I want us to build an unmanned electric helicopter for spraying crops. It's for contractors and growers with small, wet or steep fields where a tractor can't go. We're a small machine shop by trade. We sell through farm dealers, about 300 machines a year, and they do the repairs, so blades, servos and bent landing gear must change with hand tools. To hit the dealers' price, parts and labour should stay under $4,500. We can't laminate carbon or glass parts, and there's no money for injection tools for parts bigger than your hand.

It carries 15 litres and flies 1 to 3 m above the crop, covering a strip at least 4 m wide. A full tank should be sprayed out in ten minutes or less, on one battery charge. It runs at 44.4 V on two of the six-cell, 14 Ah packs our dealers already stock: 195 x 70 x 62 mm and 1.85 kg each. Growers want to keep their usual clamp-on nozzle bodies, which fit a 20 mm tube and seal on a 7 mm hole.

Folded, it has to go into a van beside the water drum, in a space 2.2 m long, 0.55 m wide and 0.75 m high. Two people lift it in, so keep it under 18 kg with batteries and an empty tank. Folding it and changing batteries must need no tools. It'll live in spray mist, dust and sun, up to 40 °C. If the motor or the main battery quits, the pilot must still be able to steer it down. And the rotor must not be able to start until someone has armed it at the machine.

# The design

Positions are in mm from the mast's axis, x aft, and from the ground.

**1. What has to be lifted**

The liquid weighs 15 kg and I budget 14.2 kg for the rest, so 29.2 kg or 286 N flies. For pull-ups and firm landings the structure must take twice that, 573 N. Spraying 15 litres in ten minutes needs at least 1.5 L/min.

**2. A large rotor that folds along the tail**

- The rotor has two blades and a radius of 1,060 mm, a disc of 3.53 m². Ideal hover power is 286 N × 5.75 m/s = 1.64 kW. At a radius of 900 mm it would be 1.94 kW from the same packs.
- Two rotors on one axis would need no tail rotor, but a second head and set of controls. That works against the cost aim.
- The tail shaft stands at x = 1,228. Its disc, 330 mm across, starts at 1,063, just behind the main blade tips. It must push 22 N m / 1.228 m = 18 N in a hover, and 33 N at the 40 N m peak.

**3. Liquid round the mast, batteries in the nose**

- A tank 100 mm off the mast would move the balance by 15 × 100 / 29.2 = 51 mm as it empties. So one saddle tank straddles the body, centred on the mast. Its inside section falls from about 59,000 mm² in the middle to 46,000 at the ends over 290 mm, which gives about 16 litres.
- The packs lie stacked at x = −297 and balance the tail.

**4. Ten to one in two belts**

- The motor gives 350 rpm/V. At 12,000 rpm it needs 34.3 V, which leaves the controller a reserve below 44.4 V. The rotor then turns at 1,200 rpm.
- One 5 mm pitch belt stage from 20 teeth would need a 200-tooth wheel, 318 mm across, in a body 190 mm wide. Gears would need grease and a case against the spray. Two belts, 20:60 and 24:80, fit and run dry.
- Torque at the mast is 0.0273 N m/A × 115 A × 10 = 31 N m, or 29 after belt losses. A loaded hover takes 22.
- A roller clutch in the 60-tooth pulley lets both rotors run on if the motor stops. It holds 17 N m; the main rotor's peak asks 40 / 3.33 = 12, or 14 with the tail's share.
- A 3 mm pitch belt with a quarter twist drives the tail rotor through the tail tube.

**5. Blades without laminates**

- A solid aluminium blade of this section would weigh about 474 mm² × 937 mm × 2.7 g/cm³ = 1.2 kg. Routed spruce with a brass leading edge weighs about 0.42 kg and pulls 0.42 × 125.7² × 0.56 = 3.7 kN. That is about 10 MPa in the wood beside the bolt's hole, but 7 in shear along the grain, near spruce's limit. So the plates below must carry it, at 3.7 kN / 36 mm² = 103 MPa; their bond needs a pull test.
- The brass takes the spray and moves the balance point forward against flutter. Bonded, pinned aluminium plates spread the pull at the root.
- Each grip hangs on a thrust ball bearing rated 14 kN static, against about 4 kN.
- The 10 mm spindle floats in two polyurethane dampers, which also pass the rotor's torque.

**6. Controls**

- Three servos 120° apart move the swashplate ±10 mm. I estimate 3 N m to turn each blade. At a 32 mm arm, two blades ask 188 N, or 63 N a servo if shared evenly. On a 20 mm horn that is 1.3 N m. With the swashplate tilted, one blade may ask its full 94 N and the other nothing. The servo beside it then carries 94 × (1/3 + 2/3 × 32/42) = 79 N, or 1.6 N m. A servo of 3.2 N m peak is rated at only 1.1; held steadily, either load would overheat it and lose the controls. So these are of a type with 5 N m peak and 1.7 rated, in the same standard size. Before any machine flies or is sold, a whirl test with full swashplate tilt must show no more than 1.7 N m on any one of them, or a stronger type must go in.
- The tail servo gives 1.5 N m / 10 mm = 150 N at the pitch slider, but only 50 N steadily, at its rated 0.5 N m. What the tail blades ask must still be worked out.

**7. Two side plates and three bearing decks**

- A machined box would waste most of its block. Two 2 mm side plates, 76 mm apart, join the decks, tail, landing gear and boom.
- The mast runs in three bearings. Shoulder screws in reamed holes and close slots keep the two lower decks in line.
- Lift passes from the main pulley through a sleeve into the middle bearing.

**8. A boom that folds past the tail rotor**

- Five nozzles stand 450 mm apart on 20 mm tubes. At 2.5 bar a size 01 tip gives about 0.365 L/min, so five give 1.8 L/min, within the pump's 2.
- The arms fold back 96° on hinges that lean 9°, so they rise onto a rest under the tail. As it swings past the tail rotor, the left arm's tube ends near x = 1,042; at that height the disc starts at 1,073.
- Spring plungers lock the arms open, and the blades fold against bolt friction.

**9. Power, cables and hoses**

- A loaded hover draws 77 A through 16 mm² leads and a 125 A fuse.
- The controller's regulator and a separate 850 mAh pack are to feed the servos through a diode each. 80% of the pack alone gives 0.68 Ah / 7.3 A, over 5 minutes with all servos at rated torque, and coming down from 3 m takes only seconds.
- A gate is to block the throttle until the arming switch on the left plate is set.
- The throttle and pump-control leads run along the left plate and the pump's supply along the right. The compass sits on the tail tube, about 1.1 m from the battery leads.
- An 8 mm hose feeds strainer and pump; three 6 mm hoses feed the boom.

**10. Light landing gear with bolt-on skids**

Legs of 16 × 1.5 mm tube are welded to their rails, but each skid comes off with two bolts. Small wheels ahead of the skids touch when the tail is lifted.

**Making, at 300 a year**

- Body shells: formed ASA on cheap tools, 3° draft, split on the centre plane.
- Tank: rotation-moulded polyethylene, with necks and pin sleeves welded in.
- Decks, rotor hub, grips and large pulleys: milled or turned 7075 aluminium. Bearing seats in a deck are bored in one set-up.
- Side plates, shelves and tray: laser-cut sheet.
- Mast, spindle and shafts: ground steel.
- Fin, boom rest and board boxes: printed nylon, with no tools.
- Tail blades: moulded nylon, 131 mm long, small enough for our tool limit.
- Bought: motor, controller, servos, belts, small pulleys, bearings, pump and nozzles.

**Assembly and service**

1. Build the main deck with servo posts, top plate and motor.
2. Fit layshaft, mast and belts. Slide the main pulley up into its belt and close with the lower deck.
3. Add side plates, electrics, swashplate and head.
4. Slide in the tail, tension its belt and clamp the tube.
5. Close the fairing; fit tail rotor, tank, landing gear and spray gear.
6. Fit batteries, hood and blades.

For a repair inside, drain the tank, pull off its suction hose and unscrew its four pins. The tank drops onto the cross rails and bares the fairing's screws.

**Check against the brief**

- 15 litres: met, about 16 inside; hover torque is 22 of 29 N m, or about 24 at the heavier mass below.
- Sprayed in ten minutes: met by calculation, 15 / 1.8 = 8.3 minutes.
- One charge: to be tested. 80% of 14 Ah at 77 A lasts 8.7 minutes, or about 8.1 at the heavier mass below, and the current falls as the tank empties.
- 4 m strip from 1 to 3 m up: to be tested.
- Folded size: not yet met. It is 1.99 × 0.47 × 0.69 m if the blades are left at their lowest pitch, −2°. At the drawn pitch, 6°, one folded tip stands just over 0.75 m high. So a rest must hold them at −2°; it isn't in the model yet.
- Under 18 kg: met. The budget is 14.2 kg; the pieces and wire add up to nearer 15.6.
- Nozzle bodies: met, 20 mm tubes with 7 mm holes.
- Dealers' packs: they fit; whether they have the 7 mm anti-spark sockets must be asked.
- 44.4 V: missed at full charge. 12 × 4.2 = 50.4 V is over the motor's and controller's 50 V; fit higher-rated ones.
- No tools to fold or change batteries: met, with plungers, thumb screws and plugs.
- Hand-tool repairs: met for blades, servos and landing gear.
- No laminating: open. The hood's seams are glass tape in epoxy; use rubber strips as on the fairing, or ask the shop.
- Steering after a power failure: not shown. The clutch and backup pack are there for it, but the boards between pack and servos are drawn bare. Their circuits must be designed, and the load on all four servos and the landing tested.
- No start before arming: not shown. The wiring is there, but the flight board is drawn bare; its gate isn't in the model yet and must be designed and tested.
- Mist, dust, sun and 40 °C: to be tested.
- $4,500: not costed; price parts and labour before release. Belts, formed shells, routed blades and bought drive parts serve it.

Weak spots:

- A hard landing with a full tank can bend the thin gear: 573 N on one skid puts 286 N × 182 mm / 227 mm³ = 230 MPa in its legs, near yield. This stays open: thicken them, or ask the buyer whether they may bend.
- The cross rails shut the tank in, so the gear comes off before the tank does.
- Blade flutter and the dampers' grip need a whirl test before the first flight.

design.py (build123d, millimetres) builds the pieces and their assembly, and ends with product, the parts list, where each made piece names the folder of its shop programs. Its other words: bodies: what moves as one, the first standing still; joins: how the copies of a body hold; joints: a tree, each at 0 in the pose drawn; stops: copies that meet at the end of a range; loops: pins that close a linkage; couples: gears, screws, belts and cables; order: each copy with the way it comes from, and how far; show: about six seconds of the product at work; carries: the load of its use; yearly: how many are made in a year; spec: the ratings, loads, sizes and flows of such a product; drives: what moves each axis; tools: tool points with their payload; balances: it walks, flies, swims or balances; harnesses: wires and cables with their ends, holds and runs, cut to length. Part 1 of 5:

FILE: design.py
"""Electric crop spraying helicopter, 15 litres. x runs aft from the mast, y to its right, z up from the skids."""

import contextlib
import functools
import math
from bisect import bisect
from itertools import accumulate

from build123d import *


PITCH = {3: 0.5, 4: 0.7, 5: 0.8, 6: 1, 9.73: 0.907}  # ISO coarse threads, and G1/8
CLEAR = {3: 3.4, 4: 4.5, 5: 5.5, 6: 6.6}
G18 = 9.73  # ISO 228 G1/8 ports
LEAD_IN = 0.4
RUN, SLIP = 0.04, 0.02  # off a shaft that runs, slides or is bonded; off one that a ring is pushed onto
TIGHT, DOWEL, CUP = 0.01, 0.02, 0.03  # interference of a ball bearing, a dowel, and a drawn cup or plain race

SKIN, SEAM, STRIP_SEAM = 0.8, 0.09, 0.4  # wall, half the hood's bond line, and half the web of the fairing's seam strips
DRAFT = 3
FUSELAGE = [  # x, half width, keel, crown, height of the widest line, fullness below and above it
    (-592, 7, 351, 369, 358, 2, 2), (-588, 15, 345, 383, 358, 2, 2), (-578, 26, 336, 402, 358, 2, 2),
    (-542, 47, 311, 436, 356, 2, 2.1), (-475, 68, 271, 486, 352, 2.1, 2.2), (-400, 81, 245, 529, 350, 2.3, 2.3),
    (-317, 89, 231, 563, 352, 2.4, 2.5), (-260, 92, 224, 580, 358, 2.5, 2.6), (-190, 94, 217, 592, 370, 2.6, 2.7),
    (-110, 95, 214, 595, 385, 2.6, 2.8), (0, 95, 226, 590, 405, 2.6, 2.9), (112, 91, 256, 576, 415, 2.7, 2.6),
    (170, 85, 277, 561, 418, 2.7, 2.4), (257, 74, 309, 541, 424, 2.7, 2.3), (365, 60, 342, 521, 434, 2.5, 2.2),
    (474, 50, 368, 513, 442, 2.3, 2.2), (581, 44, 389, 509, 448, 2.2, 2.2), (710, 40, 406, 505, 453, 2.2, 2.2),
    (881, 37, 417, 500, 456, 2.2, 2.2), (1092, 35, 418, 495, 456, 2.2, 2.2), (1300, 34, 420, 489, 455, 2.3, 2.3),
    (1328, 32, 422, 487, 455, 2.2, 2.2), (1346, 24, 431, 479, 455, 2, 2), (1354, 15, 440, 470, 455, 2, 2), (1358, 6, 449, 461, 455, 2, 2)]
NOSE_X, END_X = FUSELAGE[0][0], FUSELAGE[-1][0]
RIB_SPACING = [(NOSE_X, 1), (-450, 3), (-150, 2), (130, 2), (500, 7), (1000, 7), (1300, 1.5), (END_X, 1)]  # x, share
HUMP = [(-228, 0), (-192, 5), (-160, 0), (-125, 0), (-108, 2), (-82, 18), (-50, 31), (0, 41), (50, 36), (82, 23), (112, 2), (130, 0)]  # x, rise of the crown
HUMP_HALF, HUMP_TOP = 82, 615
HOOD_END, LAP, LAP_STEP = -152, 16, 1.5  # the hood slides over the fairing
CHEEK = [(-352, 72, 330, 10, 18), (-280, 72, 323, 25, 48), (-194, 72, 320, 32, 58)]  # x, y and z of its middle, half width, half height
BROW = [(2, 66, 522, 24, 19), (75, 64, 514, 21, 16), (150, 60, 498, 9, 7)]
EYE = ((-473, 449), 45, 14, 35)  # nose intake: middle, half axes, slope
CHIN = [(-566, 322), (-552, 328), (-498, 300), (-486, 270)]  # edge of the chin intake
BELLY = [(-312, 222), (-268, 243), (-222, 243), (-162, 196)]  # edge of the belly outlet
GILLS = [((187, 381), 48), ((226, 400), 42), ((263, 418), 36), ((299, 436), 30)]  # middle, length
GILL_W, GILL_LEAN = 16, 25
HEM = [(-180, 304), (120, 304), (150, 330), (290, 334), (322, 322)]  # lower edge of the fairing
TAIL_WINDOW = [(1198, 431), (1263, 431), (1263, 445), (1293, 445), (1293, 478), (1263, 478), (1263, 486), (1198, 486)]
CASE_WINDOW = ((1236, 448), 52, 38)  # right side
HOOD_POST, FAIRING_POSTS, REAR_POST = (-238, 396), [(-60, 432), (108, 466)], (345, 462)
SEAT_Y, REAR_SEAT_Y = 86, 56  # floors of the dimples round the grommets
GROMMET, GROMMET_SLEEVE = (8, 6, 12, 1.8), 4  # hole, bore, flange, its thickness; the sleeve that the screw seats on
GROMMET_SLOT = 14  # the grommets on the tail follow the tube when its belt is tensioned, and let the skin grow
SEAM_STRIPS = {"Nape strip": (-144, -70, 1), "Back strip": (76, 704, 1), "Tail crown strip": (762, 1276, 1), "Belly strip": (332, 867, -1), "Tail keel strip": (895, 1208, -1)}  # from, to, crown or keel
SEAM_TAPES = {"Crown tape": (-550, -176, 1), "Keel tape": (-480, -316, -1)}  # inside the hood
FIN = [(1281, 492), (1340, 486), (1353, 551), (1313, 545)]
FIN_T, FIN_STEM = 8, (1315, 1333)
FIN_SCREWS, CONE_X = (1319.5, 1328.5), 1319

# Frame
INSIDE, PLATE = 38, 2  # half the room between the side plates
OUTSIDE = INSIDE + PLATE
DECK, WEB = 12, 4
LOWER_Z, MAIN_Z, TOP_Z = 317, 399, 516  # undersides of the three bearing decks
LOWER_LUGS, MOTOR_LUGS, MAIN_LUGS = (-24, 45, 108), (-149, -87), (-35, 25, 96)
REAMED_LUGS, SLOTTED_LUGS = (LOWER_LUGS[0], MAIN_LUGS[0]), (LOWER_LUGS[-1], MAIN_LUGS[-1])  # a reamed hole in the side plate places each deck, and a close slot levels it
FITTED_LUGS, FITTED_D, FITTED_L, FITTED_SLOT = REAMED_LUGS + SLOTTED_LUGS, 5, 4, 6  # shoulder screws in both keep the two decks' bearings in line
BAR, BAR_HOLES = 10, 20
TRAY_Z, SHELF_Z, BAY_Z, SHELF_T = 316, 459, 350, 1.5
TRAY_BARS, SHELF_BARS, BAY_BARS, KEEPER_X = (-408, -216), (-366, -160), (150, 278), -193
BARS = [*((x, z - BAR / 2) for xs, z in ((TRAY_BARS, TRAY_Z), (SHELF_BARS, SHELF_Z), (BAY_BARS, BAY_Z)) for x in xs), (KEEPER_X, TRAY_Z + PLATE + 0.4 + BAR / 2)]
PLATE_OUTLINE = [(-416, 303), (190, 303), (194, 278), (225, 282), (225, 303), (286, 338), (354, 436), (354, 475), (101, 475), (72, 440), (-128, 440), (-150, 461), (-374, 461), (-416, 322)]
MOTOR_WINDOW = (415, 431)  # the motor's leads leave here
PLATE_WINDOWS = [
    [(-403, 317), (-256, 317), (-368, 441)], [(-358, 448), (-246, 326), (-246, 448)], [(-230, 332), (-166, 332), (-166, 447), (-230, 447)],
    [(-154, 322), (-154, 394), (-68, 394)], [(-144, 315), (-66, 315), (-66, 381)],
    [(-55, 333), (60, 333), (64, 320), (92, 320), (96, 333), (135, 333), (135, 393), (-55, 393)], [(120, 444), (162, 444), (162, 465), (120, 465)],
    [(147, 355), (262, 355), (166, 437), (147, 412)], [(283, 353), (338, 436), (186, 436)], [(190, 447), (318, 447), (318, 465), (190, 465)],
    [(-48, 415), (58, 415), (58, 431), (-48, 431)], [(160, 319), (226, 319), (258, 338), (160, 338)],
    [(-152, MOTOR_WINDOW[0]), (-72, MOTOR_WINDOW[0]), (-72, MOTOR_WINDOW[1]), (-152, MOTOR_WINDOW[1])], [(82, 415), (134, 415), (146, 431), (82, 431)]]

# Belt drive
MOTOR_X, LAY_X, IDLER = -118, 97, (78, -40)
MOTOR_D, MOTOR_H, MOTOR_PCD, MOTOR_SHAFT = 62, 71, 30, 8  # four M4 on a 30 circle
MOTOR_SCREW_Y = 21
MOTOR_TEETH, CLUTCH_TEETH, PINION_TEETH, MAIN_TEETH, TAKEOFF_TEETH, TAIL_TEETH = 20, 60, 24, 80, 32, 24
HTD5 = dict(pitch=5, back=1.17, land=0.57, groove=3.2, depth=2.2, flare=6, tip=0.48, tooth=[(0.58, 1.94), (1.44, 0.97), (1.6, 0)])
HTD3 = dict(pitch=3, back=0.8, land=0.38, groove=1.85, depth=1.3, flare=9, tip=0.3)
FIRST_Z, SECOND_Z = 383, 353  # middles of the two belts
IDLER_D, FACE, CLUTCH_FACE, PULLEY_HUB, FLAT_L = 40, 27, 17, 14, 7  # the idler is larger than the pinion
SLIDE_W, SLIDE_T, SLIDE_SCREWS, SLIDE_TRAVEL = 16, 8, (12, 23), 6
CLUTCH_BORE, CLUTCH_D, CLUTCH_HUB = 14, 20, 17  # HFL1426: 17 N m, against 7 in a hover and 14 at peak
MAST_D, MAST_BORE = 15, 10
MAST_FOOT, MAST_TOP, PULLEY_BOLT_Z, HUB_BOLT_Z = 320, 638, 370.5, 621
MAST_BOLT, GRIP_BOLT, TAIL_BOLT = 6, 8, 4  # ground shoulders, so that no thread lies in a shear plane
SLEEVE = 22
LAY_FOOT, LAY_TOP, KEY_Z, KEY_FLOOR, CLUTCH_Z, CLUTCH_L = 323, 464, 341, 3.5, 369, 26
BEARINGS = {  # bore, outside, width, outside of the inner ring
    "6002": (15, 32, 9, 20.4), "6900": (10, 22, 6, 13.8), "609": (9, 24, 7, 14.4),
    "696": (6, 15, 5, 8.9), "6807": (35, 47, 7, 38.8), "3800": (10, 19, 8, 12.9), "MR105": (5, 10, 4, 6.8)}

# Main rotor
HUB_Z, ROTOR_R, BOLT_R = 653, 1060, 123
HOVER = 6
CHORD, THICK, NOSE_SHARE = 76, 9.1, 0.25  # NACA 0012, feathered about its quarter chord
MAIN_BLADE = [(-22, CHORD, 24), (50, CHORD, 24), (120, CHORD, THICK), (880, CHORD, THICK), (ROTOR_R - BOLT_R, 50, 5)]  # from the bolt, chord, thickness
FORK_GAP, ROOT_T, ROOT_R, BUSH_D, BOND = 16, 15.9, 20, 12, 0.1
DOUBLER_T, ROOT_PINS = 1, (24, 48)  # bonded and pinned plates spread the blade's pull of 3.7 kN into the wood
WOOD_T = round(ROOT_T - 2 * (DOUBLER_T + BOND), 1)
# A brass leading edge takes the spray, and balances the blade at 27% of its chord against flutter
NOSE_Y, EDGE_SPAN, EDGE_W, TONGUE_W, TONGUE_T, SCARF_GAP = -NOSE_SHARE * CHORD, (125, 875), 8.5, 4.8, 3.4, 0.6
EDGE_PINS = [(x, NOSE_Y + 6.3) for x in range(150, 900, 100)]
HUB_HALF, HUB_SIDE, HUB_TOP = 24, 13, 14
DAMPER_D, DAMPER_L, DAMPER_GRIP = 18, 10, 0.1  # greased polyurethane, 95 Shore A: it drives the spindle and holds it clear of the hub's bore
GRIP_D, GRIP_FROM, GRIP_TO, GRIP_SEAT, ARM_SEAT, ARM_SCREWS = 30, 25.5, 98, 15.2, 14, (36, 49)
FORK_D, FORK_FROM, FORK_BOLT_X, FORK_X, FORK_END, FORK_FLAT, FORK_LEAD = 32, 81, 89, 102, 136, 13, 0.8
THRUST, THRUST_X, THRUST_COLLAR, SPINDLE_HALF = (10, 24, 9), 53.5, 3.5, 73  # 51100: 14 kN static, against 4 kN at 1,200 rpm

# Swashplate and servos
SWASH_Z, SWASH_TRAVEL, TURNING_R, FIXED_R, FIXED_DROP = 566, 10, 32, 42, 13.5
SWASH_FOOT, SWASH_GROOVE, SWASH_CLIPS = -19.5, (-18, -17), (33.8, 48.4)  # a retaining ring under each ring of the 6807: heights and floors of the grooves
SERVO_ANGLES, SERVO_Z, HORN = (180, 60, 300), 470, 20
SERVO_L, SERVO_W, SERVO_MID, SERVO_UP, SERVO_DOWN, SERVO_EAR, HORN_TOP = 40.4, 20, -10.1, 10, 26.7, 2.5, 16.5
SERVO_HOLES = [(SERVO_MID + a * 24.75, b * 5) for a in (-1, 1) for b in (-1, 1)]  # standard servo, 49.5 x 10
BALL_W, BALL_SPACER, SHANK = 6, 2.5, 21
BALL_OFF = BALL_SPACER + BALL_W / 2
POST_FACE, POST_T, POST_W, POST_SCREWS = FIXED_R - BALL_OFF - HORN_TOP, 8, 32, (20, 31)
POST_DOWEL = sum(POST_SCREWS) / 2
FOLLOWER_X, FOLLOWER_Z = -12.5, 598
GUIDE_X, GUIDE_T, GUIDE_SCREW_Z = 46, 4, 523.5
PIVOT_L, LINK_T = 6, 5.8  # shoulder screws 4 x 6, and what turns on them

# Tail
TAIL_X, TAIL_Y, TAIL_Z, TAIL_R = 1228, -64, 457, 165
TUBE_D, TUBE_WALL, TUBE_FROM, TUBE_TO = 40, 0.8, 160, 1204
CLAMP_X, CLAMP_T, CLAMP_SCREWS, PINCH_Z = (175, 331), 10, 9, 28
CLAMP_FOOT, BRACE_SCREWS = 24, 30
CASE_D, CASE_FRONT, CASE_REAR, CASE_FLAT, CASE_POCKET, CASE_FLOOR, CASE_PIN = 47, -48, 22, 19.8, 14.5, -22, -36
CASE_TOP, CASE_BEARING_Y = 23, 21
ROLLER_Z, ROLLER_D, ROLLER_W, ROLLER_PIN, ROLLER_PIN_L, ROLLER_PIN_SEAT = 18.8, 13, 9.6, 5, 40, 5
ROLLER_PIN_STEPS = [(ROLLER_PIN - SLIP, ROLLER_PIN_L - ROLLER_PIN_SEAT), (ROLLER_PIN + DOWEL, ROLLER_PIN_L)]  # it slips through the bearings; only its end is pressed, into the case
TAIL_PITCH, TAIL_TRAVEL, TAIL_ARM, TAIL_LINK = 5, 4.5, 13, 16
TAIL_HUB, TAIL_GRIP_D, TAIL_GRIP_H, YOKE_HALF, TAIL_BOLT_R = 11, 13, 16, 16, 41
TAIL_ROOT_T, TAIL_BOSS_T, TAIL_FORK_GAP = 4, 10.7, 10.8
SLEEVE_PITCH, SLIDER_GROOVE, SLIDER_CLIP = 0.5, (4, 4.6), 19.9  # the yoke screws onto the sleeve, M10 x 0.5
TAIL_BLADE = [(-9, 32, 4.8), (10, 32, 4.8), (32, 32, 3.6), (108, 32, 3.6), (TAIL_R - TAIL_BOLT_R, 22, 2.6)]
YOKE_Z = round(TAIL_ARM * math.sin(math.radians(TAIL_PITCH)) - TAIL_LINK, 2)  # from the rotor plane
RING_Y = TAIL_Y - YOKE_Z + 9
LEVER, LEVER_SET, LEVER_Z, TAIL_HORN = 28, 7, 474, 10  # the pivot is set inboard, clear of the turning links
TAIL_SERVO_X, TAIL_SERVO_Z = TAIL_X + 2 * LEVER - TAIL_HORN, LEVER_Z - PIVOT_L - HORN_TOP
TAIL_TRAY_T, TAIL_TRAY_SCREWS = 8, 16
AERIAL_X, REST_X, RING_X = 733, 881, 1150
AERIAL_D, AERIAL_Z = 40, 498
GUARD = [(1226, 427), (1226, 373), (1380, 217)]
GUARD_D, GUARD_SCREWS = 10, 10.5

# Landing gear
LEG_X, LEG_Z, LEG_D, LEG_WALL, LEG_BEND, HIP_Y = (-184, 173), 293, 16, 1.5, 40, 160
TRACK, SKID_D, SKID_END, SKID_KNEE = 220, 12, 258, -222
SKID_Z = SKID_D / 2
RAIL_Z, RAIL_D, CROSS_RAIL_X = 102, 12, (-148, 137)
SPLAY = math.degrees(math.atan2(TRACK - HIP_Y, LEG_Z - SKID_Z))
RAIL_Y = TRACK - (RAIL_Z - SKID_Z) * math.tan(math.radians(SPLAY))
WELD_GAP = 0.1
STUB_D, STUB_BORE, STUB_L, STUB_BOLT = 12.7, 9, 42, 18  # the skids' stubs are bolted into the legs
WHEEL_X, WHEEL_Z, WHEEL_D, WHEEL_W, RIM_D = -308, 35, 62, 16, 34
AXLE_BORE = 6.2  # nylon swells in the wet
FORK_BACK, FORK_HALF, FORK_H, CHEEK_T = 40, 9, 18, 3.5
SADDLE_T, SADDLE_SCREWS, SADDLE_SCREW_Z, CAP_SCREWS = 12, 5.5, 16, 12.5

# Tank: two lobes joined under the belly
TANK = [(-147, 203, 244, 443), (-80, 172, 232, 452), (0, 160, 228, 453), (80, 172, 232, 452), (147, 203, 244, 443)]  # x, keel, chine, top
TANK_TOP, TANK_OUT, TANK_IN, TANK_SADDLE, TANK_EDGE, TANK_WALL = 453, 203, 99, 247, 16, 2
TANK_LEAN = 4.5  # draft over the height of a lobe
NECK_Y, NECK_D, NECK_FOOT, NECK_TOP, NECK_BORE, NECK_PITCH = 151, 80, 459, 488, 70, 3
NECK_HOLE = 73
CAP_H, CAP_WALL = 29, 3
SUMP_X, SUMP_D, SUMP_Z, OUTLET_X, OUTLET_Z, TANK_PORT = -63, 48, 142, 42, 163, 12
PIN_LUG, PIN_SPIGOT, PIN_REACH = 16, 10, 19  # each pin's full section stands in a bored lug; its thread only keeps it there
PIN_X, PIN_Z, PIN_D, PIN_HOLE = 120, MAIN_Z + DECK - PIN_LUG / 2, 10, 14
TUNNEL = 11  # bore of the sleeves that lead the pins dry through the lobes; the play lets the tank grow in the sun
TUNNEL_Z = PIN_Z - (TUNNEL - PIN_D) / 2

# Spray boom
BOOM_X, BOOM_Z, BOOM_LEAN, BOOM_D, BOOM_WALL = 250, 275, 9, 20, 0.8
HINGE_Y, FOLD, NOZZLE_PITCH, BOOM_HALF = 120, 96, 450, 918  # the left arm swings past the tail rotor's disc with 30 to spare
KNUCKLE, KNUCKLE_L, SOCKET, PORT_X = 24, 60, 20, 30
STOP_D, STOP_ARM = 6, 30
LATCH_D, LATCH_ARM, LATCH_LIFT, LATCH_THREAD, LATCH_PITCH = 6, 17.5, 7, 10, 1  # an index plunger locks each arm open
OUTLETS, OUTLET_D = (NOZZLE_PITCH, 2 * NOZZLE_PITCH), 7  # a clamp-on nozzle body for 20 mm tube seals on a 7 mm hole in the tube's underside
PLUG_D, PLUG_SEAT, PLUG_HEAD, PLUG_STEM = BOOM_D - 2 * BOOM_WALL - 0.2, 10, 4, 8
WEIR_AT, WEIR_T, WEIR_TOP = 29, 3, 5.5  # the plug's weir makes the last nozzle draw from the top of its tube, and so bleed the air
NOZZLE_SCREW_X = -17.5
CARRIER_Z, CARRIER_T, CARRIER_SCREWS = 13.6, 8, (-46, -29)
PIPE_X, PIPE_Z, PIPE_HALF, BLOCK_Y, BLOCK_L = 36, -5, 24, 14, 26
BLOCK_PORT_Y, BLOCK_SCREWS = 32, (-6, 6)
PUMP_X, PUMP_Z = -40, -19
PUMP_FEET = [(PUMP_X + a * 9, b * 14) for a in (-1, 1) for b in (-1, 1)]

# Electrics
PACK, PACK_X, STRAP_X = (195, 70, 62), -297, (-355, -250)
PACK_PAD, FUSE, FUSE_X, FUSE_SCREWS = 1, (22, 50, 18), -443, 18
ESC, ESC_X, ESC_HOLES = (92, 52, 32), -308, (76, 40)
POWER_BOARD, POWER_HOLES, POWER_X = (80, 68), (72, 60), -208
FLIGHT_BOARD, FLIGHT_HOLES, FLIGHT_X = (84, 60), (76, 52), 204
BOARD_T, STANDOFF, MOUNT = 1.6, 10, 10
BOX_WALL, LID_T, BOX_H = 1.5, 2, 18
GASKET_T, GASKET_GAP, LID_FOOT = 2, 1.4, 6.8  # closed-cell foam, squeezed by 30% on the rim, and close round each socket
SOCKET_BODIES = {2: (7, 8.1), 3: (9, 8.4), 4: (11, 8.4), 6: (9.8, 12.8), 8: (11.8, 12.5), "XT30": (10.2, 5.2)}  # sealed JST JWPF by its poles, and AMASS XT30
# Like sockets on a board have their supply and ground on the same pins, so that swapped leads do no harm; empty ways take blanking plugs
FLIGHT_SOCKETS = {"J1": ("XT30", -27, -22), "J2": (4, -14, -22), "J3": (2, -2.5, -22), "J4": (3, 9, -22), "J10": (8, 25, -22),
                  "J5": (3, -27, 22), "J6": (3, -14.5, 22), "J7": (3, -2, 22), "J8": (6, 12, 22), "J9": (6, 26.5, 22)}
POWER_SOCKETS = {"J1": (4, -31, -9), "J5": ("XT30", -24, -27), "J2": ("XT30", -7, -27), "J6": ("XT30", 10, -27), "J3": (3, 25, -27), "J4": (2, 32, 16)}
RECEIVER, RECEIVER_X = (20, 40, 12), 262
BACKUP, BACKUP_AT, BRIDGE = (56, 30, 15), (-4, 14), 3.4  # the pack is strapped to a bridge on the power box's lid
TAP_FUSE, TAP_FUSE_AT = (30, 12, 12), (-262, 454)
ARMING, ARMING_AT = (24, 20, 12), (208, 307)


# ---------------------------------------------------------------- features

X, Y, Z = Vector(1, 0, 0), Vector(0, 1, 0), Vector(0, 0, 1)
ON_FLOOR = (Align.CENTER, Align.CENTER, Align.MIN)
SIDES = (-1, 1)


def turned(points, plane=Plane.XY, mode=Mode.ADD):
    """A revolve of (radius, height) points about the plane's normal."""
    outline = Face(Wire.make_polygon([plane.from_local_coords((r, 0, z)) for r, z in points]))
    revolve(outline, Axis(plane.origin, plane.z_dir), mode=mode)


def stepped(steps, start=0, plane=Plane.XY, edge=LEAD_IN):
    """A shaft of (diameter, up to) steps, chamfered at both ends."""
    points, z = [], start
    for d, to in steps:
        points += [(d / 2, z), (d / 2, to)]
        z = to
    (first, _), (last, _) = points[0], points[-1]
    turned([(0, start), (first - edge, start), (first, start + edge), *points[1:-1], (last, z - edge), (last - edge, z), (0, z)], plane)


def bore(at, way, d, depth, lead=0, point=False):
    """A hole from a face, with a lead-in chamfer, and a flat floor or a drill's point."""
    mouth = [(d / 2 + lead, 0), (d / 2, lead)] if lead else [(d / 2, 0)]
    turned([(0, 0), *mouth, (d / 2, depth), (0, depth + 0.3 * d * point)], Plane(Vector(at), z_dir=way), Mode.SUBTRACT)


def tap_drill(d, pitch=None):
    return round(d - (pitch or PITCH[d]), 1)


def tapped(at, way, d, depth, drilled=None):
    """A blind thread, with the tap drill running on under it."""
    core, end = tap_drill(d) / 2, drilled or depth + 2 * PITCH[d]
    turned([(0, 0), (d / 2, 0), (d / 2, depth), (core, depth), (core, end), (0, end + 0.6 * core)], Plane(Vector(at), z_dir=way), Mode.SUBTRACT)


def rounded(points, radius):
    """A polygon with round corners: one radius for all, or one for each."""
    face = Face(Wire.make_polygon(points))
    if face.normal_at().Z < 0:
        face = Face(Wire.make_polygon(points[::-1]))
    for point, r in zip(points, radius if isinstance(radius, list) else [radius] * len(points)):
        if r:
            face = face.fillet_2d(r, [face.vertices().sort_by_distance((*point, 0))[0]])
    return face


def prism(face, plane, start, end, mode=Mode.ADD):
    """A face laid on a plane and extruded between two heights over it."""
    extrude(plane.offset(start) * face, amount=end - start, dir=plane.z_dir, mode=mode)


def oblong(x0, x1, y0, y1, radius=0):
    return rounded([(x0, y0), (x1, y0), (x1, y1), (x0, y1)], radius)


def mirrored(half):
    """A whole outline from the half with positive first coordinates."""
    return [*half, *((-a, b) for a, b in reversed(half) if a)]


def hexagon(across_flats):
    return rounded([polar(across_flats / math.sqrt(3), 60 * k)[:2] for k in range(6)], 0)


def polar(r, angle, z=0):
    return r * math.cos(math.radians(angle)), r * math.sin(math.radians(angle)), z


def spot(place, *point):
    """Where a point of a placed piece lies."""
    return (place * Pos(*point)).position


def heading(place, way):
    return spot(place, *way) - place.position


def through(rows, x):
    """The row at x, on a smooth curve through the rows that never overshoots them."""
    x = min(max(x, rows[0][0]), rows[-1][0])
    k = min(bisect([r[0] for r in rows], x), len(rows) - 1) - 1
    h = rows[k + 1][0] - rows[k][0]
    t, out = (x - rows[k][0]) / h, []
    for c in range(1, len(rows[0])):
        before, here, after = ((rows[i + 1][c] - rows[i][c]) / (rows[i + 1][0] - rows[i][0]) for i in (max(k - 1, 0), k, min(k + 1, len(rows) - 2)))
        p, q = (2 * here * r / (here + r) if here * r > 0 else 0 for r in (before, after))
        out.append((1 + 2 * t) * (1 - t) ** 2 * rows[k][c] + t * (1 - t) ** 2 * h * p + t * t * (3 - 2 * t) * rows[k + 1][c] + t * t * (t - 1) * h * q)
    return out


# ---------------------------------------------------------------- shell

@functools.cache
def girth(x, count=20):
    """Evenly spaced points from keel to crown round the left side of the fuselage."""
    half, keel, crown, mid, below, above = through(FUSELAGE, x)
    hump, fine = through(HUMP, x)[0], []
    for k in range(-200, 201):
        turn, (high, n) = k * math.pi / 400, (crown - mid, above) if k > 0 else (keel - mid, below)
        y = half * math.cos(turn) ** (2 / n) if abs(k) < 200 else 0
        z = mid + (high - math.copysign(y * math.tan(math.radians(DRAFT)), high)) * abs(math.sin(turn)) ** (2 / n)
        fine.append(complex(-y, z + (k > 0) * hump * max(1 - (y / HUMP_HALF) ** 6, 0) ** 3))
    run = [0, *accumulate(abs(b - a) for a, b in zip(fine, fine[1:]))]
    spots = [(bisect(run, s := run[-1] * k / count) - 1, s) for k in range(1, count)]
    even = [fine[0], *(fine[i] + (fine[i + 1] - fine[i]) * (s - run[i]) / (run[i + 1] - run[i]) for i, s in spots), fine[-1]]
    return [Vector(x, p.real, p.imag) for p in even]


def rib(x, inset, past):
    """The left half section at x, inset from the skin; its ends reach past the centre plane."""
    points, moved = girth(x), []
    for k, (p, a, b) in enumerate(zip(points, girth(x - 0.5), girth(x + 0.5))):
        end = k in (0, len(points) - 1)
        inward = (-Z if k else Z) if end else (points[k + 1] - points[k - 1]).normalized().cross(X)
        moved.append(p + inward * inset * math.hypot(1, (b - a).dot(inward)) + Y * past * end)
    return Wire([Edge.make_spline(moved, parameters=list(range(len(moved)))), Edge.make_line(moved[-1], moved[0])])


def hull(start, end, count, inset, past):
    """The left half of the fuselage, lofted through ribs that stand closer where it turns."""
    xs = [start + (end - start) * k / 1000 for k in range(1001)]
    rows = [(x, *through(FUSELAGE, x)[1:3]) for x in xs]
    run = [0, *accumulate(math.hypot(q[0] - p[0], (q[2] - q[1] - p[2] + p[1]) / 2) / through(RIB_SPACING, p[0])[0] for p, q in zip(rows, rows[1:]))]
    stations = [through(list(zip(run, xs)), run[-1] * k / count)[0] for k in range(count + 1)]
    return Solid.make_loft([rib(x, inset(x), past) for x in stations])


def blister(rows, wall):
    """A scoop on the left side; its blunt end leans for draft."""
    way = 1 if rows[-1][3] > rows[0][3] else -1
    across = Vector(polar(1, 90 - 14 * way))
    scoop = Solid.make_loft([Wire.make_ellipse(h - wall, w - wall, Plane((x - way * wall, -y, z), Z, across.cross(Z))) for x, y, z, w, h in rows])
    return scoop.fillet(5 - wall, scoop.faces().filter_by(GeomType.PLANE).sort_by(SortBy.AREA)[-1].edges())


def dimple(form, at, seat, wall):
    foot, floor = 10.5 + 0.3 * wall, Vector(at[0], wall - seat, at[1])
    section = rounded([(0, 0), (foot, 0), (foot + 24, -16), (0, -16)], [0, 12 + wall, 0, 0])
    revolve(Pos(floor) * section, Axis(floor, Y), mode=Mode.SUBTRACT)
    fillet([e for e in form.edges().filter_by(GeomType.BSPLINE) if (e.center() - floor).length < foot + 20], 10 - wall)


def hood_form(wall=0, over=0):
    """The hood's outside, or with a wall the face that lies on the forming tool."""
    with BuildPart() as form:
        add(hull(NOSE_X + wall, HOOD_END + over, 32, lambda x: wall, wall / 2))
        add(blister(CHEEK, wall))
        dimple(form, HOOD_POST, SEAT_Y, wall)
    return form.part


def lap_inset(x):
    return through([(HOOD_END - 50, LAP_STEP), (HOOD_END, LAP_STEP), (HOOD_END + 60, 0), (0, 0)], x)[0]


def fairing_form(wall=0, over=0):
    with BuildPart() as form:
        add(hull(HOOD_END - LAP - over, END_X - wall, 72, lambda x: wall + lap_inset(x), wall / 2))
        add(blister(BROW, wall))
        for post in FAIRING_POSTS:
            dimple(form, post, SEAT_Y, wall)
        dimple(form, REAR_POST, REAR_SEAT_Y, wall)
    return form.part


def hood_openings():
    with BuildSketch() as openings:
        with Locations(EYE[0]):
            Ellipse(EYE[1], EYE[2], rotation=EYE[3])
        add(rounded([*CHIN, (CHIN[0][0], CHIN[-1][1])], [0, 10, 20, 0, 0]))
        add(rounded([*BELLY, (BELLY[0][0], BELLY[-1][1])], [0, 60, 50, 0, 0]))
        add(oblong(LEG_X[0] - 12, HOOD_END + 20, LEG_Z - 10, LEG_Z + 10, 9))  # slot for the front leg
        with Locations(HOOD_POST):
            Circle(GROMMET[0] / 2)
    return openings.sketch


def fairing_openings(left):
    with BuildSketch() as openings:
        add(rounded([*HEM, (HEM[-1][0], 180), (HEM[0][0], 180)], [0, 20, 20, 30, 0, 0, 0]))
        add(oblong(-100, 100, HUMP_TOP, HUMP_TOP + 40))  # round the mast
        for middle, length in GILLS:
            with Locations(middle):
                RectangleRounded(GILL_W, length, 4, rotation=GILL_LEAN)
        with Locations(*FAIRING_POSTS, REAR_POST):
            Circle(GROMMET[0] / 2)
        with Locations(*[(x, TAIL_Z) for x in (AERIAL_X, RING_X, CONE_X)]):
            SlotOverall(GROMMET_SLOT, GROMMET[0])
        with Locations((-PIN_X, PIN_Z), (PIN_X, PIN_Z)):
            Circle(PIN_HOLE / 2)
        add(oblong(AERIAL_X - AERIAL_D / 2 - 3, AERIAL_X + AERIAL_D / 2 + 3, AERIAL_Z - 1, AERIAL_Z + 25, 4))
        add(oblong(FIN_STEM[0] - 4, FIN_STEM[1] + 4, 483, 505, 3.5))
        add(oblong(GUARD[0][0] - 12, GUARD[0][0] + 12, 400, 422.5, 3.5))
        add(oblong(REST_X - 8, REST_X + 8, 400, 419.5, 3.5))
        if left:
            add(rounded(TAIL_WINDOW, [16, 8, 4, 8, 8, 3.5, 3.5, 16]))
        else:
            with Locations(CASE_WINDOW[0]):
                RectangleRounded(*CASE_WINDOW[1:], 14)
    return openings.sketch


@functools.cache
def formed(form):
    with BuildPart() as shell:
        add(form())
        add(form(SKIN, 1), mode=Mode.SUBTRACT)
        split(bisect_by=Plane.XZ.offset(SEAM if form is hood_form else STRIP_SEAM))
    return shell.part


def trimmed(form, openings, left):
    with BuildPart() as shell:
        add(formed(form))
        prism(openings, Plane.XZ, -5, 120, Mode.SUBTRACT)
        if not left:
            mirror(about=Plane.XZ, mode=Mode.REPLACE)
    return shell.part


def make_left_hood():
    return trimmed(hood_form, hood_openings(), True)


def make_right_hood():
    return trimmed(hood_form, hood_openings(), False)


def make_left_fairing():
    return trimmed(fairing_form, fairing_openings(True), True)


def make_right_fairing():
    return trimmed(fairing_form, fairing_openings(False), False)


def skin_z(x, y, up):
    """The height of the skin beside the crown (up = 1) or the keel (up = -1)."""
    half, keel, crown, mid, below, above = through(FUSELAGE, x)
    high, n = (crown - mid, above) if up > 0 else (keel - mid, below)
    return mid + (high - up * abs(y) * math.tan(math.radians(DRAFT))) * (1 - abs(y / half) ** n) ** (1 / n) + (up > 0) * through(HUMP, x)[0]


def along_seam(half, start, end, up, inset=lambda x: 0):
    """A soft profile that follows a seam; half: its (y, height over the skin) from the centre plane round and back to it."""
    count, sections = max(12, round((end - start) / 14)), []
    for x in (start + (end - start) * k / count for k in range(count + 1)):
        slant = math.hypot(1, skin_z(x + 0.5, 0, up) - skin_z(x - 0.5, 0, up))
        sections.append(Face(Wire.make_polygon([(x, y, skin_z(x, y, up) + up * slant * (h - inset(x))) for y, h in mirrored(half)])))
    with BuildPart() as strip:
        loft(sections)
    return strip.part


def make_seam_strip(start, end, up):
    half = [(4, 0.5), (4, 0), (STRIP_SEAM, 0), (STRIP_SEAM, -SKIN), (5, -SKIN), (5, -SKIN - 0.8)]
    return along_seam([(0, 0.8), *half, (0, -SKIN - 1)], start, end, up, lap_inset)


def make_seam_tape(start, end, up):
    return along_seam([*((y, -SKIN) for y in (0, 4, 8)), *((y, -SKIN - 0.6) for y in (8, 4, 0))], start, end, up)


def skin_half(x):
    return round(through(FUSELAGE, x)[0], 1)


def fairing_bosses(x, middle=Vector()):
    """Two bosses that carry the fairing at x"""
    reach = skin_half(x) - SKIN - GROMMET[3]
    stepped([(10, reach)], -reach, Plane(middle, z_dir=Y))
    for s in SIDES:
        bore(middle + Y * s * reach, -s * Y, 5, 8)  # M4 heat-set insert


def make_fin():
    """Origin: under the front edge of its stem."""
    with BuildPart() as fin:
        prism(rounded([(x - FIN_STEM[0], z - TAIL_SERVO_Z) for x, z in FIN], [4, 4, 5, 9]), Plane.XZ, -FIN_T / 2, FIN_T / 2)
        fillet(fin.faces().filter_by(Plane.XZ).edges(), 3.5)
        prism(oblong(0, FIN_STEM[1] - FIN_STEM[0], -3.5, 3.5, 3), Plane.XY, 0, 42)
        fairing_bosses(CONE_X, Vector(CONE_X - FIN_STEM[0], 0, TAIL_Z - TAIL_SERVO_Z))
        for x in FIN_SCREWS:
            bore((x - FIN_STEM[0], 0, 0), Z, 2.3, 11)
    return fin.part


def tube_ring(x=None):
    """A ring that is bonded on the tail tube; at x it carries the fairing."""
    turned([(0, -6), (TUBE_D / 2 + 2.6, -6), (TUBE_D / 2 + 2.6, 6), (0, 6)], Plane.YZ)
    if x:
        fairing_bosses(x)


def make_fairing_ring():
    with BuildPart() as ring:
        tube_ring(RING_X)
        bore((-6, 0, 0), X, TUBE_D + 0.3, 12, LEAD_IN)
    return ring.part


def make_aerial_mount():
    top = AERIAL_Z - TAIL_Z
    with BuildPart() as mount:
        tube_ring(AERIAL_X)
        turned([(0, 19), (5, 19), (5, top - 7), (15, top - 2), (15, top), (0, top)])
        bore((-6, 0, 0), X, TUBE_D + 0.3, 12, LEAD_IN)
    return mount.part


def make_boom_rest():
    lip = BOOM_Z + (REST_X - BOOM_X) * math.tan(math.radians(BOOM_LEAN)) - BOOM_D / 2 - 1.5 - TAIL_Z
    arm = round(HINGE_Y + (REST_X - BOOM_X) / math.tan(math.radians(FOLD)))
    with BuildPart() as rest:
        tube_ring()
        half = [(3.5, -19), (3.5, lip - 4), (arm + 3, lip - 4), (arm + 7, lip), (arm + 12, lip), (arm + 6, lip - 9)]
        prism(rounded(mirrored(half), 1), Plane.YZ, -4, 4)
        bore((-6, 0, 0), X, TUBE_D + 0.3, 12, LEAD_IN)
    return rest.part


# ---------------------------------------------------------------- blades

def aerofoil(chord, thickness, count=12):
    """(y, z) from nose to tail over a symmetric NACA four-digit section; y = 0 is the pitch axis."""
    shares = [(k / count) ** 2 for k in range(count + 1)]
    return [((s - NOSE_SHARE) * chord, 5 * thickness * (0.2969 * s ** 0.5 - 0.126 * s - 0.3516 * s ** 2 + 0.2843 * s ** 3 - 0.1036 * s ** 4) + 0.45 * s) for s in shares]


def blade_plan(rows, root_r):
    """The outline that trims a blade's root."""
    chord, tip = rows[0][1], rows[-1][0] + 1
    nose, tail = -NOSE_SHARE * chord - 2, (1 - NOSE_SHARE) * chord + 1
    points = [(-root_r, -root_r), (1.5 * root_r, -root_r), (3.5 * root_r, nose), (tip, nose), (tip, tail), (1.1 * rows[2][0], tail), (1.5 * root_r, root_r), (-root_r, root_r)]
    return rounded(points, [root_r - 0.1, root_r, 0, 0, 0, 0, root_r, root_r - 0.1])


def blade(rows, root_t, root_r, hole):
    with BuildPart() as part:
        sections = []
        for x, chord, thickness in rows:
            upper = aerofoil(chord, thickness)
            points = [*((x, y, -z) for y, z in upper[:0:-1]), *((x, y, z) for y, z in upper)]
            sections.append(Face(Wire([Edge.make_spline([Vector(p) for p in points], parameters=list(range(len(points)))), Edge.make_line(points[-1], points[0])])))
        loft(sections, ruled=True)
        prism(blade_plan(rows, root_r), Plane.XY, -root_t / 2, root_t / 2, Mode.INTERSECT)
        Hole(hole / 2)
    return part.part


def edge_plan(depth, play=0, radius=0):
    """The leading edge from above, as far as a depth behind the nose; its ends are scarfed at 45 degrees."""
    start, end = EDGE_SPAN[0] - play, EDGE_SPAN[1] + play
    return rounded([(start - 4, NOSE_Y - 4), (end + 4, NOSE_Y - 4), (end - depth, NOSE_Y + depth), (start + depth, NOSE_Y + depth)], [0, 0, radius, radius])


def make_main_blade():
    wood = blade(MAIN_BLADE, WOOD_T, ROOT_R, BUSH_D)
    with BuildPart() as part:
        add(wood)
        prism(edge_plan(EDGE_W + BOND - TONGUE_W, SCARF_GAP, 5.2), Plane.XY, -WOOD_T, WOOD_T, Mode.SUBTRACT)
        for start, end in ((-WOOD_T, -TONGUE_T / 2), (TONGUE_T / 2, WOOD_T)):
            prism(edge_plan(EDGE_W + BOND, SCARF_GAP, 2.5), Plane.XY, start, end, Mode.SUBTRACT)
        with Locations(*EDGE_PINS):
            Hole(2.1 / 2)
        with Locations(*[(x, 0) for x in ROOT_PINS]):
            Hole(4.1 / 2)
    return part.part


def edge_section():
    """(y, z) over the upper half of the leading edge's drawn profile, from its nose to the floor of its groove."""
    back, groove = NOSE_Y + EDGE_W, TONGUE_T / 2 + BOND
    curve = aerofoil(CHORD, THICK, 24)
    return [*(p for p in curve if p[0] < back - 0.5), (back, through(curve, back)[0]), (back, groove), (back - TONGUE_W - BOND, groove)]


def make_blade_weight():
    *nose, lip, floor = edge_section()
    with BuildPart() as weight:
        with BuildSketch(Plane.YZ.offset(EDGE_SPAN[0] - 1)):
            with BuildLine():
                Spline(*[(y, -z) for y, z in nose[:0:-1]], *nose)
                Polyline(nose[-1], lip, floor, *[(y, -z) for y, z in (floor, lip, nose[-1])])
            make_face()
        extrude(amount=EDGE_SPAN[1] - EDGE_SPAN[0] + 2, dir=X)
        prism(edge_plan(EDGE_W + 1), Plane.XY, -THICK, THICK, Mode.INTERSECT)
        with Locations(*EDGE_PINS):
            Hole((2 - DOWEL) / 2)
    return weight.part


def make_root_doubler():
    with BuildPart() as doubler:
        with BuildSketch():
            with Locations((23, 0)):
                SlotOverall(80, 30)
            Circle(BUSH_D / 2, mode=Mode.SUBTRACT)
            with Locations(*[(x, 0) for x in ROOT_PINS]):
                Circle(4.1 / 2, mode=Mode.SUBTRACT)
        extrude(amount=DOUBLER_T)
    return doubler.part


def make_tail_blade():
    plain = blade(TAIL_BLADE, TAIL_ROOT_T, 7.5, TAIL_BOLT)
    with BuildPart() as part:
        add(plain)
        turned([(0, -TAIL_BOSS_T / 2), (5.3, -TAIL_BOSS_T / 2), (5.5, 0), (5.3, TAIL_BOSS_T / 2), (0, TAIL_BOSS_T / 2)])  # the grip's cheeks close on this boss
        Hole((TAIL_BOLT + 0.1) / 2)
    return part.part


# ---------------------------------------------------------------- tank

def tank_wall_y(outer):
    """Where a lobe's outer or inner wall lies at the height of the pins."""
    foot = through(TANK, PIN_X)[1] if outer else TANK_SADDLE
    lean = TANK_LEAN * (PIN_Z - foot) / (TANK_TOP - foot)
    return round(TANK_OUT - lean if outer else TANK_IN + lean, 1)


@functools.cache
def tank_form(wall=0):
    """The tank's outside, or with a wall its inside."""
    with BuildPart() as form:
        sections = []
        for x, keel, chine, top in TANK:
            half = [(0, keel + 1.1 * wall), (TANK_OUT - wall, chine + 0.8 * wall), (TANK_OUT - TANK_LEAN - wall, top - wall),
                    (TANK_IN + TANK_LEAN + wall, top - wall), (TANK_IN + wall, TANK_SADDLE - wall)]
            radii = [52 - wall, 30 - wall, 22 - wall, 60 + wall]
            sections.append(Plane.YZ.offset(x * (1 - wall / TANK[-1][0])) * rounded(mirrored(half), [150 - wall, *radii, *radii[::-1]]))
        loft(sections)
        ends = form.faces().sort_by(Axis.X)
        fillet(ends[0].edges() + ends[-1].edges(), TANK_EDGE - wall)
        for s in SIDES:
            collar = rounded([(0, TANK_TOP - 25), (NECK_D / 2 + 4 - wall, TANK_TOP - 25), (NECK_D / 2 + 3 - wall, NECK_FOOT - wall), (0, NECK_FOOT - wall)], [0, 0, 3 - wall, 0])
            revolve(Pos(0, s * NECK_Y, 0) * (Plane.XZ * collar), Axis((0, s * NECK_Y, 0), Z))
        for x, r, z in ((SUMP_X, SUMP_D / 2, SUMP_Z), (OUTLET_X, 18, OUTLET_Z)):
            boss = rounded([(0, z + wall), (r - wall - 1, z + wall), (r - wall + 2, 195), (0, 195)], [0, r / 3.5 - wall, 0, 0])
            revolve(Pos(x, 0, 0) * (Plane.XZ * boss), Axis((x, 0, 0), Z))
            fillet([e for e in form.edges(Select.LAST) if e.geom_type == GeomType.BSPLINE and e.length < 8 * r], 4 + wall)
    return form.part


def make_tank():
    with BuildPart() as tank:
        add(tank_form())
        add(tank_form(TANK_WALL), mode=Mode.SUBTRACT)
        for s in SIDES:
            bore((0, s * NECK_Y, NECK_FOOT + 1), -Z, NECK_HOLE, 5)
            bore((s * PIN_X, -TANK_OUT, TUNNEL_Z), Y, PIN_HOLE, 2 * TANK_OUT)
        bore((SUMP_X, 0, SUMP_Z - 1), Z, TANK_PORT, 5)
        bore((OUTLET_X, 0, OUTLET_Z - 1), Z, TANK_PORT, 5)
    return tank.part


TUNNEL_L = round(tank_wall_y(True) - tank_wall_y(False) + 4)


def make_tank_sleeve():
    with BuildPart() as tube:
        Cylinder(PIN_HOLE / 2, TUNNEL_L, align=ON_FLOOR)
        Hole(TUNNEL / 2)
    return tube.part


def make_filler_neck():
    """Origin: the face that is spin-welded to the tank."""
    with BuildPart() as neck:
        stepped([(NECK_HOLE - 0.2, 0), (NECK_D, NECK_TOP - NECK_FOOT)], -TANK_WALL)
        Hole(NECK_BORE / 2)
    return neck.part


# ---------------------------------------------------------------- landing gear

def bent_tube(corners, radius, d, wall):
    with BuildLine(mode=Mode.PRIVATE) as path:
        FilletPolyline(*corners, radius=radius)
    start = Plane(Vector(corners[0]), z_dir=Vector(corners[1]) - Vector(corners[0]))
    sweep(Face(Wire.make_circle(d / 2, start), [Wire.make_circle(d / 2 - wall, start)]), path.wire())


STUBS = {s: Pos(0, s * TRACK, 0) * Rot(s * SPLAY, 0, 0) for s in SIDES}
LEG_PATH = [tuple(spot(STUBS[-1], 0, 0, 1.5)), (0, -HIP_Y, LEG_Z - SKID_Z), (0, HIP_Y, LEG_Z - SKID_Z), tuple(spot(STUBS[1], 0, 0, 1.5))]
SKID_TOE = Vector(WHEEL_X + FORK_BACK + WELD_GAP, 0, WHEEL_Z - SKID_Z)
SKID_PATH = [(SKID_END, 0, 0), (SKID_KNEE, 0, 0), tuple(SKID_TOE)]
GUARD_PATH = [(x - GUARD[0][0], 0, z - GUARD[0][1]) for x, z in GUARD]


def make_leg_frame():
    """Origin: midway between the skids' axes."""
    with BuildPart() as leg:
        bent_tube(LEG_PATH, LEG_BEND, LEG_D, LEG_WALL)
        for s in SIDES:
            bore((-LEG_D, s * TRACK, WELD_GAP), X, SKID_D, 2 * LEG_D)  # notched to the skid
            bore(spot(STUBS[s], 0, -LEG_D, STUB_BOLT), heading(STUBS[s], Y), CLEAR[4], 2 * LEG_D)
    return leg.part


def make_skid_stub():
    """Origin: on the skid's axis."""
    with BuildPart() as stub:
        stepped([(STUB_D, STUB_L)], 4)
        Hole(STUB_BORE / 2)
        bore((-STUB_D, 0, WELD_GAP), X, SKID_D, 2 * STUB_D)
        bore((0, -STUB_D, STUB_BOLT), Y, CLEAR[4], 2 * STUB_D)
    return stub.part


def make_skid():
    with BuildPart() as skid:
        bent_tube(SKID_PATH, LEG_BEND, SKID_D, LEG_WALL)
    return skid.part


def rail(span, notch_d, short):
    with BuildPart() as part:
        Cylinder(RAIL_D / 2, span - 2 * short, rotation=(0, 90, 0))
        bore((-span / 2, 0, 0), X, RAIL_D - 2, span)
        with GridLocations(span - 2 * WELD_GAP, 1, 2, 1):
            Hole(notch_d / 2)
    return part.part


def make_side_rail():
    return rail(LEG_X[1] - LEG_X[0], LEG_D, 6)


def make_cross_rail():
    return rail(2 * RAIL_Y, RAIL_D, 3)


def make_wheel_fork():
    """Origin: the middle of the axle."""
    with BuildPart() as fork:
        half, slant = FORK_H / 2, FORK_H / 2 * SKID_TOE.Z / (SKID_KNEE - SKID_TOE.X)  # its back is square to the skid's toe
        outline = rounded([(-half, -half), (FORK_BACK - slant, -half), (FORK_BACK + slant, half), (-half, half)], [8, 1, 1, 8])
        prism(outline, Plane.XZ, -FORK_HALF - CHEEK_T, FORK_HALF + CHEEK_T)
        prism(oblong(-FORK_H, WHEEL_D / 2 + 1, -FORK_HALF, FORK_HALF, [0, 5.5, 5.5, 0]), Plane.XY, -FORK_H, FORK_H, Mode.SUBTRACT)
        bore((0, -FORK_H, 0), Y, 6.1, 2 * FORK_H)
    return fork.part


def make_wheel_hub():
    half = FORK_HALF - 0.3
    with BuildPart() as hub:
        stepped([(12, -WHEEL_W / 2), (RIM_D, WHEEL_W / 2), (12, half)], -half, edge=0.3)
        Hole(AXLE_BORE / 2)
    return hub.part


def make_tyre():
    with BuildPart() as tyre:
        revolve(Plane.XZ * oblong(RIM_D / 2 + 0.05, WHEEL_D / 2, -WHEEL_W / 2, WHEEL_W / 2, [0, 7, 7, 0]), Axis.Z)
    return tyre.part


def make_tail_guard():
    with BuildPart() as guard:
        bent_tube(GUARD_PATH, LEG_BEND, GUARD_D, 1)
    return guard.part


# ---------------------------------------------------------------- frame

BOOM = Pos(BOOM_X, 0, BOOM_Z) * Rot(0, -BOOM_LEAN, 0)  # the hinges lean, so that the arms rise as they fold
DECK_HOLES = [*((x, LOWER_Z + DECK / 2) for x in LOWER_LUGS), *((x, MAIN_Z + DECK / 2) for x in MOTOR_LUGS + MAIN_LUGS)]
DECK_SCREWS, FITTED_SCREWS = [p for p in DECK_HOLES if p[0] not in FITTED_LUGS], [p for p in DECK_HOLES if p[0] in FITTED_LUGS]
REAMED_HOLES, FITTED_SLOTS = [p for p in DECK_HOLES if p[0] in REAMED_LUGS], [p for p in DECK_HOLES if p[0] in SLOTTED_LUGS]
SADDLE_HOLES = [(x + s * SADDLE_SCREWS, LEG_Z + SADDLE_SCREW_Z) for x in LEG_X for s in SIDES]
CLAMP_HOLES = [(x, TAIL_Z + s * CLAMP_SCREWS) for x in CLAMP_X for s in SIDES]
CARRIER_HOLES = [tuple(spot(BOOM, x, 0, CARRIER_Z + CARRIER_T / 2))[::2] for x in CARRIER_SCREWS]
POST_HOLES = [tuple(spot(Rot(0, 0, a), POST_FACE - POST_T / 2, v, 0))[:2] for a in SERVO_ANGLES for v in POST_SCREWS]
POST_DOWELS = [tuple(spot(Rot(0, 0, a), POST_FACE - POST_T / 2, POST_DOWEL, 0))[:2] for a in SERVO_ANGLES]

def side_plate_blank():
    """Drawn flat: x and y are the product's x and z."""
    with BuildPart() as plate:
        with BuildSketch():
            add(rounded(PLATE_OUTLINE, 5))
            for window in PLATE_WINDOWS:
                add(rounded(window, 5), mode=Mode.SUBTRACT)
            with Locations(*DECK_SCREWS, *BARS, *SADDLE_HOLES, *CLAMP_HOLES, *CARRIER_HOLES, *FAIRING_POSTS, REAR_POST, TAP_FUSE_AT, ARMING_AT):
                Circle(CLEAR[4] / 2, mode=Mode.SUBTRACT)
            with Locations(HOOD_POST):
                Circle(4 / 2, mode=Mode.SUBTRACT)  # M4 clinch stud, flush beside the battery
            with Locations((-PIN_X, PIN_Z), (PIN_X, PIN_Z)):
                Circle(PIN_D / 2 + 0.2, mode=Mode.SUBTRACT)
        extrude(amount=PLATE)
    return plate.part


def make_side_plate():
    blank = side_plate_blank()
    with BuildPart() as plate:
        add(blank)
        with Locations(*REAMED_HOLES):
            Hole(FITTED_D / 2)
        with BuildSketch(), Locations(*FITTED_SLOTS):
            SlotOverall(FITTED_SLOT, FITTED_D)
        extrude(amount=PLATE, mode=Mode.SUBTRACT)
    return plate.part


def side_lugs(xs, reach=13):
    for x in xs:
        for s in SIDES:
            prism(oblong(x - 5, x + 5, s * (INSIDE - reach), s * INSIDE, [3, 3, 0, 0]), Plane.XY, 0, DECK)
            tapped((x, s * INSIDE, DECK / 2), -s * Y, 4, 9.5)
            if x in FITTED_LUGS:
                bore((x, s * INSIDE, DECK / 2), -s * Y, FITTED_D, FITTED_L - PLATE + 1, point=True)


def bearing_boss(x, bearing, way):
    """A boss whose seat opens toward way, with a shoulder for the outer ring."""
    _, outside, width, _ = BEARINGS[bearing]
    mouth = (x, 0, DECK * (way > 0))
    with Locations((x, 0, 0)):
        Cylinder(outside / 2 + 3, DECK, align=ON_FLOOR)
    bore(mouth, -way * Z, outside - TIGHT, width, LEAD_IN)
    bore(mouth, -way * Z, outside - 4, DECK)


def make_main_deck():
    with BuildPart() as deck:
        with BuildSketch(Plane.XY.offset(DECK - WEB)):
            add(oblong(-158, 132, -INSIDE, INSIDE, 3))
            with Locations((MOTOR_X, 0)):
                SlotOverall(46, 37, mode=Mode.SUBTRACT)
            with Locations((-61, 0), (62, 0)):
                RectangleRounded(32, 54, 8, mode=Mode.SUBTRACT)
            with Locations(*POST_HOLES):
                Circle(CLEAR[4] / 2, mode=Mode.SUBTRACT)
            with Locations(*POST_DOWELS):
                Circle(3 / 2, mode=Mode.SUBTRACT)
        extrude(amount=WEB)
        side_lugs(MAIN_LUGS)
        side_lugs(MOTOR_LUGS, 22)
        for x in (-PIN_X, PIN_X):
            for s in SIDES:
                prism(oblong(x - PIN_LUG / 2, x + PIN_LUG / 2, s * (INSIDE - PIN_REACH), s * INSIDE, [3, 3, 0, 0]), Plane.XY, DECK - PIN_LUG, DECK)
                bore((x, s * INSIDE, PIN_Z - MAIN_Z), -s * Y, PIN_D, PIN_SPIGOT, LEAD_IN)
                bore((x, s * INSIDE, PIN_Z - MAIN_Z), -s * Y, 6, PIN_REACH)
        bearing_boss(0, "6002", -1)
        bearing_boss(LAY_X, "6900", -1)
        with Locations(*[(x, s * MOTOR_SCREW_Y) for x in MOTOR_LUGS for s in SIDES]):
            Hole(4 / 2)
    return deck.part


def make_lower_deck():
    with BuildPart() as deck:
        with BuildSketch():
            add(oblong(-32, 117, -INSIDE, INSIDE, 3))
            add(oblong(26, 64, -17, 17, 8), mode=Mode.SUBTRACT)
            with Locations((IDLER[0], IDLER[1] + sum(SLIDE_SCREWS) / 2)):
                SlotCenterToCenter(SLIDE_SCREWS[1] - SLIDE_SCREWS[0] + SLIDE_TRAVEL, CLEAR[5], rotation=90, mode=Mode.SUBTRACT)
        extrude(amount=WEB)
        side_lugs(LOWER_LUGS)
        bearing_boss(0, "6002", 1)
        bearing_boss(LAY_X, "6900", 1)
    return deck.part


def make_top_plate():
    corners = [(GUIDE_X, -9), (GUIDE_X, 9), *(polar(42, a)[:2] for a in (110, 135, 230, 255))]
    with BuildPart() as plate:
        prism(rounded(corners, [0, 0, 6, 6, 6, 6]), Plane.XY, 0, WEB)
        prism(oblong(GUIDE_X - 7, GUIDE_X, -9, 9), Plane.XY, 0, DECK)
        bearing_boss(0, "6002", 1)
        with Locations(*POST_HOLES):
            Hole(CLEAR[4] / 2)
        with Locations(*POST_DOWELS):
            Hole(3 / 2)
        for s in SIDES:
            bore((GUIDE_X, s * 5, GUIDE_SCREW_Z - TOP_Z), -X, 3, 7)
    return plate.part


def servo_seat(plane):
    """The window and four tapped holes for a servo whose ears lie on the plane."""
    half = SERVO_L / 2 + 1
    prism(oblong(SERVO_MID - half, SERVO_MID + half, -SERVO_W / 2 - 0.5, SERVO_W / 2 + 0.5, 2.2), plane, -DECK, 0, Mode.SUBTRACT)
    for x, y in SERVO_HOLES:
        bore(plane.from_local_coords((x, y, 0)), -plane.z_dir, 3, DECK)


def make_servo_post():
    """Origin: on the deck, under the servo's axis; the servo's ears lie on x = 0."""
    height = TOP_Z - MAIN_Z - DECK
    with BuildPart() as post:
        with BuildSketch(Plane.YZ):
            add(oblong(-POST_W / 2, POST_W / 2, 0, height))
            add(oblong(-11.5, 11.5, 15, 38, 5), mode=Mode.SUBTRACT)
        extrude(amount=-POST_T)
        servo_seat(Plane((0, 0, SERVO_Z - MAIN_Z - DECK), -Z, X))
        for z, way in ((0, Z), (height, -Z)):
            bore((-POST_T / 2, POST_DOWEL - HORN, z), way, 3 - DOWEL, 7, point=True)
            for v in POST_SCREWS:
                tapped((-POST_T / 2, v - HORN, z), way, 4, 9.5)
    return post.part
